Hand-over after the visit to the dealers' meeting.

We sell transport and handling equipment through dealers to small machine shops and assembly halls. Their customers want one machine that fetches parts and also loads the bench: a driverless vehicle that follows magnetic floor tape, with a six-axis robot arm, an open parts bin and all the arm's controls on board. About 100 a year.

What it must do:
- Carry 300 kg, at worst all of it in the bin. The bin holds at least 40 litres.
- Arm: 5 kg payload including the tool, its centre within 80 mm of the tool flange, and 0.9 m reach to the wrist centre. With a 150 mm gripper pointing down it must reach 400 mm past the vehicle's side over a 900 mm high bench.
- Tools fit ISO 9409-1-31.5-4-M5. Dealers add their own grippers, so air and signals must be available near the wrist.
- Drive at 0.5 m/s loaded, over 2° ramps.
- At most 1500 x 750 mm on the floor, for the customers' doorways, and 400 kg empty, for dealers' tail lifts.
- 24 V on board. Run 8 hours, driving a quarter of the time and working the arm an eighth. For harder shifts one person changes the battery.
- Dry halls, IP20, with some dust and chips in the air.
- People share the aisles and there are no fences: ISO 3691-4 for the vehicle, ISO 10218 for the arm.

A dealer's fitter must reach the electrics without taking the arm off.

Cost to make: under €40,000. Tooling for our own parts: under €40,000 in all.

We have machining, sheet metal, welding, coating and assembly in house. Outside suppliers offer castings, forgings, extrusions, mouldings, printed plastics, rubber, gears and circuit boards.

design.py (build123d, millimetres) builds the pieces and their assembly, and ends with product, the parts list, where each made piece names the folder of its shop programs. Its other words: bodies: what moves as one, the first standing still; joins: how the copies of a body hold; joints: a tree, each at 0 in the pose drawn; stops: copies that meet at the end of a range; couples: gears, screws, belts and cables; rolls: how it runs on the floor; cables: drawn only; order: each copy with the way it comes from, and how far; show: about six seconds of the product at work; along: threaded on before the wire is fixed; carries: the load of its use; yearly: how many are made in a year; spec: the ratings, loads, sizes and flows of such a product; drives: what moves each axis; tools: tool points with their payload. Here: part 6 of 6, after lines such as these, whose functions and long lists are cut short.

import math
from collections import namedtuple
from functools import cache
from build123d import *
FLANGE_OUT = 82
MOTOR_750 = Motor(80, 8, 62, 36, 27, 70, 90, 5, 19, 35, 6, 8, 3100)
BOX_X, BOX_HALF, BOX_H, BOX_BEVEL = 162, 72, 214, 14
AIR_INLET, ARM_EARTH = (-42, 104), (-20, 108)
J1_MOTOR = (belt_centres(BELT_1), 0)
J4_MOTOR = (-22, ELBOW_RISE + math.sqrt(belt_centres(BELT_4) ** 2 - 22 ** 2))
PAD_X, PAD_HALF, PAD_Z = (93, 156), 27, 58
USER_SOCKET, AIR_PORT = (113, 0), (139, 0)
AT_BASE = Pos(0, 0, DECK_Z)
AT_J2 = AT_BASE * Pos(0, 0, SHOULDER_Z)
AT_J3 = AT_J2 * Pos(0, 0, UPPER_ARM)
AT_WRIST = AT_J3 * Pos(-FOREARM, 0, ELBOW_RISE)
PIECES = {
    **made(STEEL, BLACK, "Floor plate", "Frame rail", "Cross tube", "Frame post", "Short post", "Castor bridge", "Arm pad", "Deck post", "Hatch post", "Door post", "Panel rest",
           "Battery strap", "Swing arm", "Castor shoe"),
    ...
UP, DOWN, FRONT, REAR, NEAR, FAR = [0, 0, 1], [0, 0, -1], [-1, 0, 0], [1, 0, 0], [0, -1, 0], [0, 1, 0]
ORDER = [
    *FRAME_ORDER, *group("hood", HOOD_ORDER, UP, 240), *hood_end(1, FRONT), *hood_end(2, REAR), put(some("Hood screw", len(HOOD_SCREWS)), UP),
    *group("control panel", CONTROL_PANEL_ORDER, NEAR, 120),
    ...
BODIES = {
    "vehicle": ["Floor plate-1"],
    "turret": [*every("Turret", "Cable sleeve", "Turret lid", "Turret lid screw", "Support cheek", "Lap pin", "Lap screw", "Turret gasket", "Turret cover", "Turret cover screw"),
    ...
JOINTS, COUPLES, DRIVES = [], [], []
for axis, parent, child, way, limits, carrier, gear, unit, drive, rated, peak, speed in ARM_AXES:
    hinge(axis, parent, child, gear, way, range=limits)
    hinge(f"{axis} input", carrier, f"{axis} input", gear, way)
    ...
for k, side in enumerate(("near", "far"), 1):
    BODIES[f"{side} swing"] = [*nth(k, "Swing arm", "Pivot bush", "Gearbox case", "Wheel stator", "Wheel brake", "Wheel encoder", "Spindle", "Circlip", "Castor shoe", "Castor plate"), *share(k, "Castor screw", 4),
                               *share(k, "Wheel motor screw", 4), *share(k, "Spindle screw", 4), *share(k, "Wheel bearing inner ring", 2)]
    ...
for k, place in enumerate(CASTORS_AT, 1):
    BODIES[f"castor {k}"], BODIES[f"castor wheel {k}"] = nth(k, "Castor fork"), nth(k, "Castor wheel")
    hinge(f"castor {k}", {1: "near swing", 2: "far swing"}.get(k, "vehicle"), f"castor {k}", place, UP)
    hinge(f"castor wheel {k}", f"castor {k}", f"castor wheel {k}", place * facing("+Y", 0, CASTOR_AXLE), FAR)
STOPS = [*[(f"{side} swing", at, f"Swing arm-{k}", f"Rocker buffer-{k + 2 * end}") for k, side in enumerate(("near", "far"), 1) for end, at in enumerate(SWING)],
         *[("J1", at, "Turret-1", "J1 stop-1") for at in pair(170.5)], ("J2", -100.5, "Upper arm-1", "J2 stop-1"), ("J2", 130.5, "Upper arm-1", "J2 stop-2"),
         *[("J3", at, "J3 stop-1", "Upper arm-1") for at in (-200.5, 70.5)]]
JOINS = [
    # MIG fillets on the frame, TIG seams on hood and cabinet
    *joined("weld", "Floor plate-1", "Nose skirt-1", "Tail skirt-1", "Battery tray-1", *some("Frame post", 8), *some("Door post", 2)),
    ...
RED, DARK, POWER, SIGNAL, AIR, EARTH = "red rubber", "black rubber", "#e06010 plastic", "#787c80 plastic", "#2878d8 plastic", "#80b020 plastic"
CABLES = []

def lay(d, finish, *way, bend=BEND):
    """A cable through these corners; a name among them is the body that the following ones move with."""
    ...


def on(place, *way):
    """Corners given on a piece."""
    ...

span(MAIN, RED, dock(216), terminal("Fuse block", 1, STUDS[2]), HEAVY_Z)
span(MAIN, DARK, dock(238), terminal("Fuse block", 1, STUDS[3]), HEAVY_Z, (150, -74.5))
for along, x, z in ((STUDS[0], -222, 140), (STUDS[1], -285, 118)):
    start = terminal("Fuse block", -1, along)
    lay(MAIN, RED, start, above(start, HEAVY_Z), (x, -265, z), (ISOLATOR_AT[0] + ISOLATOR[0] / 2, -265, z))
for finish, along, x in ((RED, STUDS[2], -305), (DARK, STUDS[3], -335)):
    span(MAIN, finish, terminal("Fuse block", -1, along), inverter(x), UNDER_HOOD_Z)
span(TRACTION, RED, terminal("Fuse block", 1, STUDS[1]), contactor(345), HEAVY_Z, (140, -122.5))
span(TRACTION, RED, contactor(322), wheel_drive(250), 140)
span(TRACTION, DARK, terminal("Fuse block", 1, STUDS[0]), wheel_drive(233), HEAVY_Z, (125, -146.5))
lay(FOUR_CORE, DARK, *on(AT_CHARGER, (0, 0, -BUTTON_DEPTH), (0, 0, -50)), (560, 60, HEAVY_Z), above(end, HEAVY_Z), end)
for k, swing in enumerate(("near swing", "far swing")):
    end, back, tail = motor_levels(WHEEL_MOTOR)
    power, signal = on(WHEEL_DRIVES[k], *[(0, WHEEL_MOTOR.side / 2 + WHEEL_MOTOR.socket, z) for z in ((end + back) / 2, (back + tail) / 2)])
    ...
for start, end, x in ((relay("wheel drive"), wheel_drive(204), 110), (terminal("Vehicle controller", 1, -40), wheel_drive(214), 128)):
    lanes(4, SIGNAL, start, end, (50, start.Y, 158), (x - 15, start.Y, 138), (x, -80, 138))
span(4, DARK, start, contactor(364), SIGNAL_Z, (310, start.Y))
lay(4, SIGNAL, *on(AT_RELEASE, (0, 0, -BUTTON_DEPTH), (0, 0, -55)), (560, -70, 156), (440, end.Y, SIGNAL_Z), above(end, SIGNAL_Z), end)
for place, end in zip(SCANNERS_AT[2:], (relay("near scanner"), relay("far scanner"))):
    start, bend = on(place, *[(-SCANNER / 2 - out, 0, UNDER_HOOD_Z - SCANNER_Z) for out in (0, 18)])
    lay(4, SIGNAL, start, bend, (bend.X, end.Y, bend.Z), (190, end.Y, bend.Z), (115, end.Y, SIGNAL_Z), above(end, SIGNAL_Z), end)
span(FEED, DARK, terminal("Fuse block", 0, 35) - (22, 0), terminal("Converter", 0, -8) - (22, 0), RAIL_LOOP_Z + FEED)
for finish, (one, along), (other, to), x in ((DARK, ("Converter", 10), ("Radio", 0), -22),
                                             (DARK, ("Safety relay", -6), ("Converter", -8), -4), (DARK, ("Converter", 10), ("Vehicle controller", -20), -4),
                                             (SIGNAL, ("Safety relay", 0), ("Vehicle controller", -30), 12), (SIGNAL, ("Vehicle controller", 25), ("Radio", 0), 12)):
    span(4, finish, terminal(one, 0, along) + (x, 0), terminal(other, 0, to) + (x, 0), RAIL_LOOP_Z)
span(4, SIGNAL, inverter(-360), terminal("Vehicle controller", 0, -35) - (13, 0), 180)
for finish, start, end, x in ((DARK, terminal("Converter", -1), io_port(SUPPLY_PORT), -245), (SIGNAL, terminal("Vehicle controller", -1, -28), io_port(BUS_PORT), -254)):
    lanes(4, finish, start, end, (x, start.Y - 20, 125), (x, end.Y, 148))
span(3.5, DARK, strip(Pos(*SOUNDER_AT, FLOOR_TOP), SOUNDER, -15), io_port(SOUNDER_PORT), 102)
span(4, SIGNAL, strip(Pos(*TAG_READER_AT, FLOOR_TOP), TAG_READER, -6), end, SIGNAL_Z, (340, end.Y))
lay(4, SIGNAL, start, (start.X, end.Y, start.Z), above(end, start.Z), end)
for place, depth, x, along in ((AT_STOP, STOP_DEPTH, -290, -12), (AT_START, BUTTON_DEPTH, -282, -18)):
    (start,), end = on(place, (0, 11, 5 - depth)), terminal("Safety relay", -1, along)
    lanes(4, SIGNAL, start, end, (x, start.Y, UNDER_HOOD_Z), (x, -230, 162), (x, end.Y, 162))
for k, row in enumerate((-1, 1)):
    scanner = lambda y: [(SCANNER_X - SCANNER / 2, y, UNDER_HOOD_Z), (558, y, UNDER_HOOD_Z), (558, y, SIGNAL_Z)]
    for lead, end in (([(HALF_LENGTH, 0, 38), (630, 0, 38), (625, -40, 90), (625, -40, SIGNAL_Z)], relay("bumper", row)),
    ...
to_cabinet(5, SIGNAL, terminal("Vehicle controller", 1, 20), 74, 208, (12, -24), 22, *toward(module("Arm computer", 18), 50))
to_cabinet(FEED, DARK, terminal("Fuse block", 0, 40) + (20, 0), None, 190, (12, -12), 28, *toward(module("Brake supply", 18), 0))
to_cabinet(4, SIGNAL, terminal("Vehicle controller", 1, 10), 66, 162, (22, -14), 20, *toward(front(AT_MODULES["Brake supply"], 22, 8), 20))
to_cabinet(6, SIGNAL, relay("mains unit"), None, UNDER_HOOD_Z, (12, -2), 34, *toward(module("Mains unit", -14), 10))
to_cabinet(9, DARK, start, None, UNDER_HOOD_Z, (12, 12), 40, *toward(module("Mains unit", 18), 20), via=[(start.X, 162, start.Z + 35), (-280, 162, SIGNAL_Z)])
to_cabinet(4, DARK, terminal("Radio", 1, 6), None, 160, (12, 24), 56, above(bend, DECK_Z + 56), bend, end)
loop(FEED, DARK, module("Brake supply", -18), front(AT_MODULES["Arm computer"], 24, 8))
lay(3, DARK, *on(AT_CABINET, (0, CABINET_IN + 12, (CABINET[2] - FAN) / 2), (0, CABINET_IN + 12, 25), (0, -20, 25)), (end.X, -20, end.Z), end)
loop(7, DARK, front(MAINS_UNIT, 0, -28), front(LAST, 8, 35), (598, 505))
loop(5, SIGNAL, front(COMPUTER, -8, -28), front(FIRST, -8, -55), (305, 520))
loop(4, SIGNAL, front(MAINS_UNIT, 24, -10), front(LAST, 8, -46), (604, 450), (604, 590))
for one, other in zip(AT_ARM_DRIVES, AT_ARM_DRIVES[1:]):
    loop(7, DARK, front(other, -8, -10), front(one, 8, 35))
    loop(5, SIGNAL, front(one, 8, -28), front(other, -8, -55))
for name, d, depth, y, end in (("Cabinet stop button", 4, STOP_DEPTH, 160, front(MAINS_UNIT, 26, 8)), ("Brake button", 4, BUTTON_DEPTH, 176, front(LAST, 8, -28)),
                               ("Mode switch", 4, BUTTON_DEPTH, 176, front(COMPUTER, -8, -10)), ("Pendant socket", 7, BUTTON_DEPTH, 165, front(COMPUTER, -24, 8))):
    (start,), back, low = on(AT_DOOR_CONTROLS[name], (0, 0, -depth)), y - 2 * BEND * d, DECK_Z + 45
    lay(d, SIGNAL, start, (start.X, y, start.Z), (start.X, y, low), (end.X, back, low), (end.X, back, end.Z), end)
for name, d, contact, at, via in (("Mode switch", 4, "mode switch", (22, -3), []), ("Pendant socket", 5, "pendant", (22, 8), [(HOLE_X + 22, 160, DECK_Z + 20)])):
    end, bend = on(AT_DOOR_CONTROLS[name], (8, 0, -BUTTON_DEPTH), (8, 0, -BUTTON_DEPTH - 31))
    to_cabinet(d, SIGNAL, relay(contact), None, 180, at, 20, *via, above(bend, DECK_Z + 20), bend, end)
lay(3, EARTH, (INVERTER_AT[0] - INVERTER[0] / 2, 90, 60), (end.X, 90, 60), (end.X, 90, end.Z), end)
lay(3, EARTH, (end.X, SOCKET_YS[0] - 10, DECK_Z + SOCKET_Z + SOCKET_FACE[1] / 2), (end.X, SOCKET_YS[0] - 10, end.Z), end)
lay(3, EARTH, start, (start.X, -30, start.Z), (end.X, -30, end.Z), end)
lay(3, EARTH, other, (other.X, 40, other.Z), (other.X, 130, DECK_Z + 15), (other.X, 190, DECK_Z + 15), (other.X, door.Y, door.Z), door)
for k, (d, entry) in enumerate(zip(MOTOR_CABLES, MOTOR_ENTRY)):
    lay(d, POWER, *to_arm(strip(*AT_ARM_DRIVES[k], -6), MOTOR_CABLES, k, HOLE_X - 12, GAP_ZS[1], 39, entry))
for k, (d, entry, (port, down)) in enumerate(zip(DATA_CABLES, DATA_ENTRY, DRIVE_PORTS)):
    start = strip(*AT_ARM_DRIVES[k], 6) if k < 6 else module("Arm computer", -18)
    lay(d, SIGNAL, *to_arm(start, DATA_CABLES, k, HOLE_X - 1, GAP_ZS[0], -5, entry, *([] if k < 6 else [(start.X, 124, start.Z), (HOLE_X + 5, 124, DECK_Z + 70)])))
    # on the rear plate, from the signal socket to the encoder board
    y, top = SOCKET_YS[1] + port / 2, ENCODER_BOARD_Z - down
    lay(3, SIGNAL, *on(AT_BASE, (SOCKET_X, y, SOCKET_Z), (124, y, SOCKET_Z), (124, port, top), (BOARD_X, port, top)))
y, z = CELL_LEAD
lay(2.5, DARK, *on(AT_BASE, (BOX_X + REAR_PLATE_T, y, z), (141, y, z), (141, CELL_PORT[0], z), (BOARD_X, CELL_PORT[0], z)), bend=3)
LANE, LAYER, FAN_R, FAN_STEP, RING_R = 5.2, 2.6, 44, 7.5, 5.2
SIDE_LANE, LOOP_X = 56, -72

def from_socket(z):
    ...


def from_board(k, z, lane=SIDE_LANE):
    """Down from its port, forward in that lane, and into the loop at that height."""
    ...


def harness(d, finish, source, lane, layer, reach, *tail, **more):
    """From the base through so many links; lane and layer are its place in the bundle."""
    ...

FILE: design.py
J1_SOCKET_X = J1_MOTOR[0] - MOTOR_750.side / 2 - MOTOR_750.socket
lay(6.5, POWER, *on(AT_BASE, *from_socket(47), (LOOP_X, 0, 47), (J1_SOCKET_X, 0, 47)))
lay(4.5, SIGNAL, *on(AT_BASE, *from_board(0, 20)[:2], (133.5, -46.5, 119), (45, -46.5, 119), (LOOP_X, -46.5, 20), (LOOP_X, 0, 20), (J1_SOCKET_X, 0, 20)))
# the leads of the J2 motor run past the axis and back, which gives them slack for the whole range
harness(6.5, POWER, from_socket(86.5), 0, 3.25, 1, *on(AT_J2, (-3, 111, 47), (43.5, 105.5, 47), (43.5, 103.5, 0), (43.5, 80, 0)))
harness(4.5, SIGNAL, from_board(1, 121), 0, -3.25, 1, *on(AT_J2, (8, 94, 20), (-41, 93, 24), (-41, 81, 10.2)))
harness(5.5, POWER, from_socket(55), 2, 1, 2, *on(AT_J2, (38, 37, 160), (45, 20, 185), (22, -3, 212), (22, -3, 234.3)))
harness(4.5, SIGNAL, from_board(2, 91, 51.2), 2, -1, 2, *on(AT_J2, (36, 31, 155), (35, 22, 180), (24, 22, 215), (24, 22, 234.3)))
harness(4.5, POWER, from_socket(79), -2, 1, 3, *on(AT_J3, (-2 * LANE, 32, LAYER), (-84, 32, LAYER), (-84, 32, 68), (-116, 32, J4_MOTOR[1]), (-116, 5, J4_MOTOR[1])))
harness(4.5, SIGNAL, from_board(3, 115), -2, -1, 3, *on(AT_J3, (-2 * LANE, 38, -LAYER), (-90, 38, -LAYER), (-90, 38, J4_MOTOR[1]), (-90, 5, J4_MOTOR[1])))
harness(4.5, POWER, from_socket(73), -1, 1, 4, *on(AT_WRIST, (128, 17, 8), (115.8, 17, 8)))
harness(4.5, SIGNAL, from_board(4, 109), -1, -1, 4, *on(AT_WRIST, (133, 18, 0), (133, 43.5, 8), (115.8, 43.5, 8)))
# the leads of the J6 motor take a loose turn round axis 5, under the far cover
for finish, source, layer in ((POWER, from_socket(67), 1), (SIGNAL, from_board(5, 103), -1)):
    y, z = 57 + 2.4 * layer, 2.3 * layer
    harness(4.5, finish, source, 0, layer, 4, *on(AT_WRIST, (115 + z, 2, 28 + z), (100, y, 26 + z), (-18, y, 30), (-35, y, -3), "wrist", (-22, y, -30), (2.5, y, -32), (0, y, z), (3.5, 23, z)), bend=3)
y, z = AIR_INLET
harness(4, AIR, [(BOX_X - 4, y, z), (146, y, z), (130, -61.5, z), (45, -61.5, z), (LOOP_X, -61.5, 97)], 1, -1, 4, *on(AT_WRIST, (AIR_PORT[0] - 1, -16, 7), (AIR_PORT[0], -13, 27), (*AIR_PORT, 44), (*AIR_PORT, PAD_Z - 5)))
harness(4.5, SIGNAL, from_board(6, 61), 1, 1, 4, *on(AT_WRIST, (122, -6, 18), (*USER_SOCKET, 42), (*USER_SOCKET, PAD_Z - 8)))


product = {
    "name": "Mobile manipulator",
    "yearly": 100,
    "pieces": PIECES,
    "bodies": BODIES,
    "joins": JOINS,
    "joints": JOINTS,
    "couples": COUPLES,
    "drives": DRIVES,
    "stops": [{"joint": joint, "at": at, "between": between} for joint, at, *between in STOPS],
    "rolls": {"along": FRONT, "wheels": [["near wheel", "Tyre-1"], ["far wheel", "Tyre-2"], *[[f"castor wheel {k}", f"Castor wheel-{k}"] for k in range(1, 5)]]},
    "tools": [{"on": "Tool flange-1", "at": (AT_WRIST * Pos(-FLANGE_OUT, 0, 0)).position, "payload_kg": 5}],
    "carries": [{"on": ["Deck-1"], "newtons": 2950}],
    # Rails:  24 V main, battery (180 A, 300 A peak) > dock > 250 A fuse > isolator > the other fuses, and back over the minus bar, in 50 mm2
    #         24 V traction, 125 A fuse > contactor > wheel drive, 2 x 20 A (2 x 60 A peak), in 25 mm2
    #         24 V inverter feed, 200 A fuse > inverter, 139 A at full load;  230 V 13 A (26 A for 5 s), inverter > mains unit > the six arm drives
    #         24 V 5 A controls, 10 A fuse > converter, in 1.5 mm2 > vehicle controller, safety relay, radio and IO board, and from these the sensors
    #         24 V 10 A cabinet, 15 A fuse > brake supply > arm computer, both in 1.5 mm2; also the fan and, along the bus cable, the drives' logic and brake outputs;
    #         a stop leaves it on, and the vehicle controller switches it off between jobs
    #         5 V 0.6 A encoders, arm computer's 24 V > fuse and converter on the encoder board; with that off, the 3.6 V cell keeps the turn counts
    # The safety relay frees either the wheels or the arm, never both, so their peaks don't add up.
    # Wheel motors and brakes: wheel drive, 11 mm cable of 4 mm2;  wheel encoders: the same drive, 4 mm cable
    # J1 to J3 motors and brakes: arm drives (12 A peak), J4 to J6: wrist drives (3 A peak) > power plug and connector > one orange cable each,
    #         with cores of 0.75 mm2 to J1 and J2, 0.5 to J3, and 0.25 to the wrist
    # J1 to J6 encoders: their own drive > signal plug and connector > encoder board > one grey cable each;  user socket: arm computer, the same way
    # Air: port on the rear plate > blue hose > port on the forearm
    # Earth: the inverter's neutral point and case > frame;  its 230 V cable > mains unit > cabinet, door, and each motor cable > the arm's base
    # Safety relay, fifteen input pairs: four scanners, two rows of sonars, two bumper switches, two stop buttons (the cabinet's over the mains unit),
    #         the pendant's stop button and its enabling switch, the mode switch, the release switch and the start button.
    #         It lets the drives brake, then sets safe torque off in all of them, and drops the contactor and the mains unit's two contactors.
    # Manual mode: the fields are off; the arm moves only with the enabling switch held, at a safely limited 250 mm/s, and the wheels stay shut off.
    # Driving: the scanners' fields reach 0.6 m ahead. The sonars, 88 over the floor, stop it 0.5 m before a person lying there; loaded, it needs 0.24 m.
    #         For docking they are muted, and the wheel drive holds a safely limited 0.15 m/s, from which it stops within the bumper's 27 of foam.
    # Release switch: the relay shuts off automatic driving, and opens the wheel brakes only while no stop is pressed and the vehicle is slower than 0.3 m/s;
    #         with the isolator off they are shut.  Brake button: the arm drives' release inputs
    # Pendant's data and the mode switch's signal contact: arm computer
    # Inverter's standby input, the brake supply's remote input, the end scanners' data, tape sensors, tag reader, screen and radio: vehicle controller
    # Four lamps and the sounder: IO board, on CAN;  charging socket: the dock's fused charge pair, in 6 mm2;  antenna: radio, in coaxial cable through the cabinet's floor
    "cables": CABLES,
    "order": ORDER,
    "show": [{"move": {"roll": 400}, "seconds": 1.3},
             {"move": {"J1": 100, "J2": 50, "J3": -20, "J5": 60, "J6": 90}, "seconds": 1.4},
             {"move": {"J2": 5, "J3": -30, "J4": 90, "J5": 30}, "seconds": 0.9},
             {"move": {"J1": 0, "J2": 15, "J3": 35, "J4": 0, "J5": 40, "J6": -120}, "seconds": 1.4},
             {"move": {"J1": -80, "J2": -20, "J3": 10, "J5": -20, "J6": 0}, "seconds": 1},
             {"move": {"J1": 0, "J2": 0, "J3": 0, "J5": 0, "roll": 0}, "seconds": 1.3}],
    # 1536 Wh, less a tenth in reserve, allow 173 W for 8 hours. Always on: 58 W of controls and sensors, 64 W with their converter's loss,
    # and 10 W for the wheel drive's logic, the contactor and the inverter's standby. The cabinet (computer, fan, encoders, drives' logic, contactors
    # and converter's loss) takes 79 W for a sixth of the time: 13 W. Driving (95 W) a quarter of the time and the arm (500 W) an eighth add 86 W.
    # Between jobs all brakes are shut. For harder work the battery is changed through its door.
    "spec": {"size": [1350, 650, None], "grams": 350000, "volts": 24, "run_hours": 8, "ip": 20, "mates": [["Tool flange-1", "PCD 31.5"]]},
}
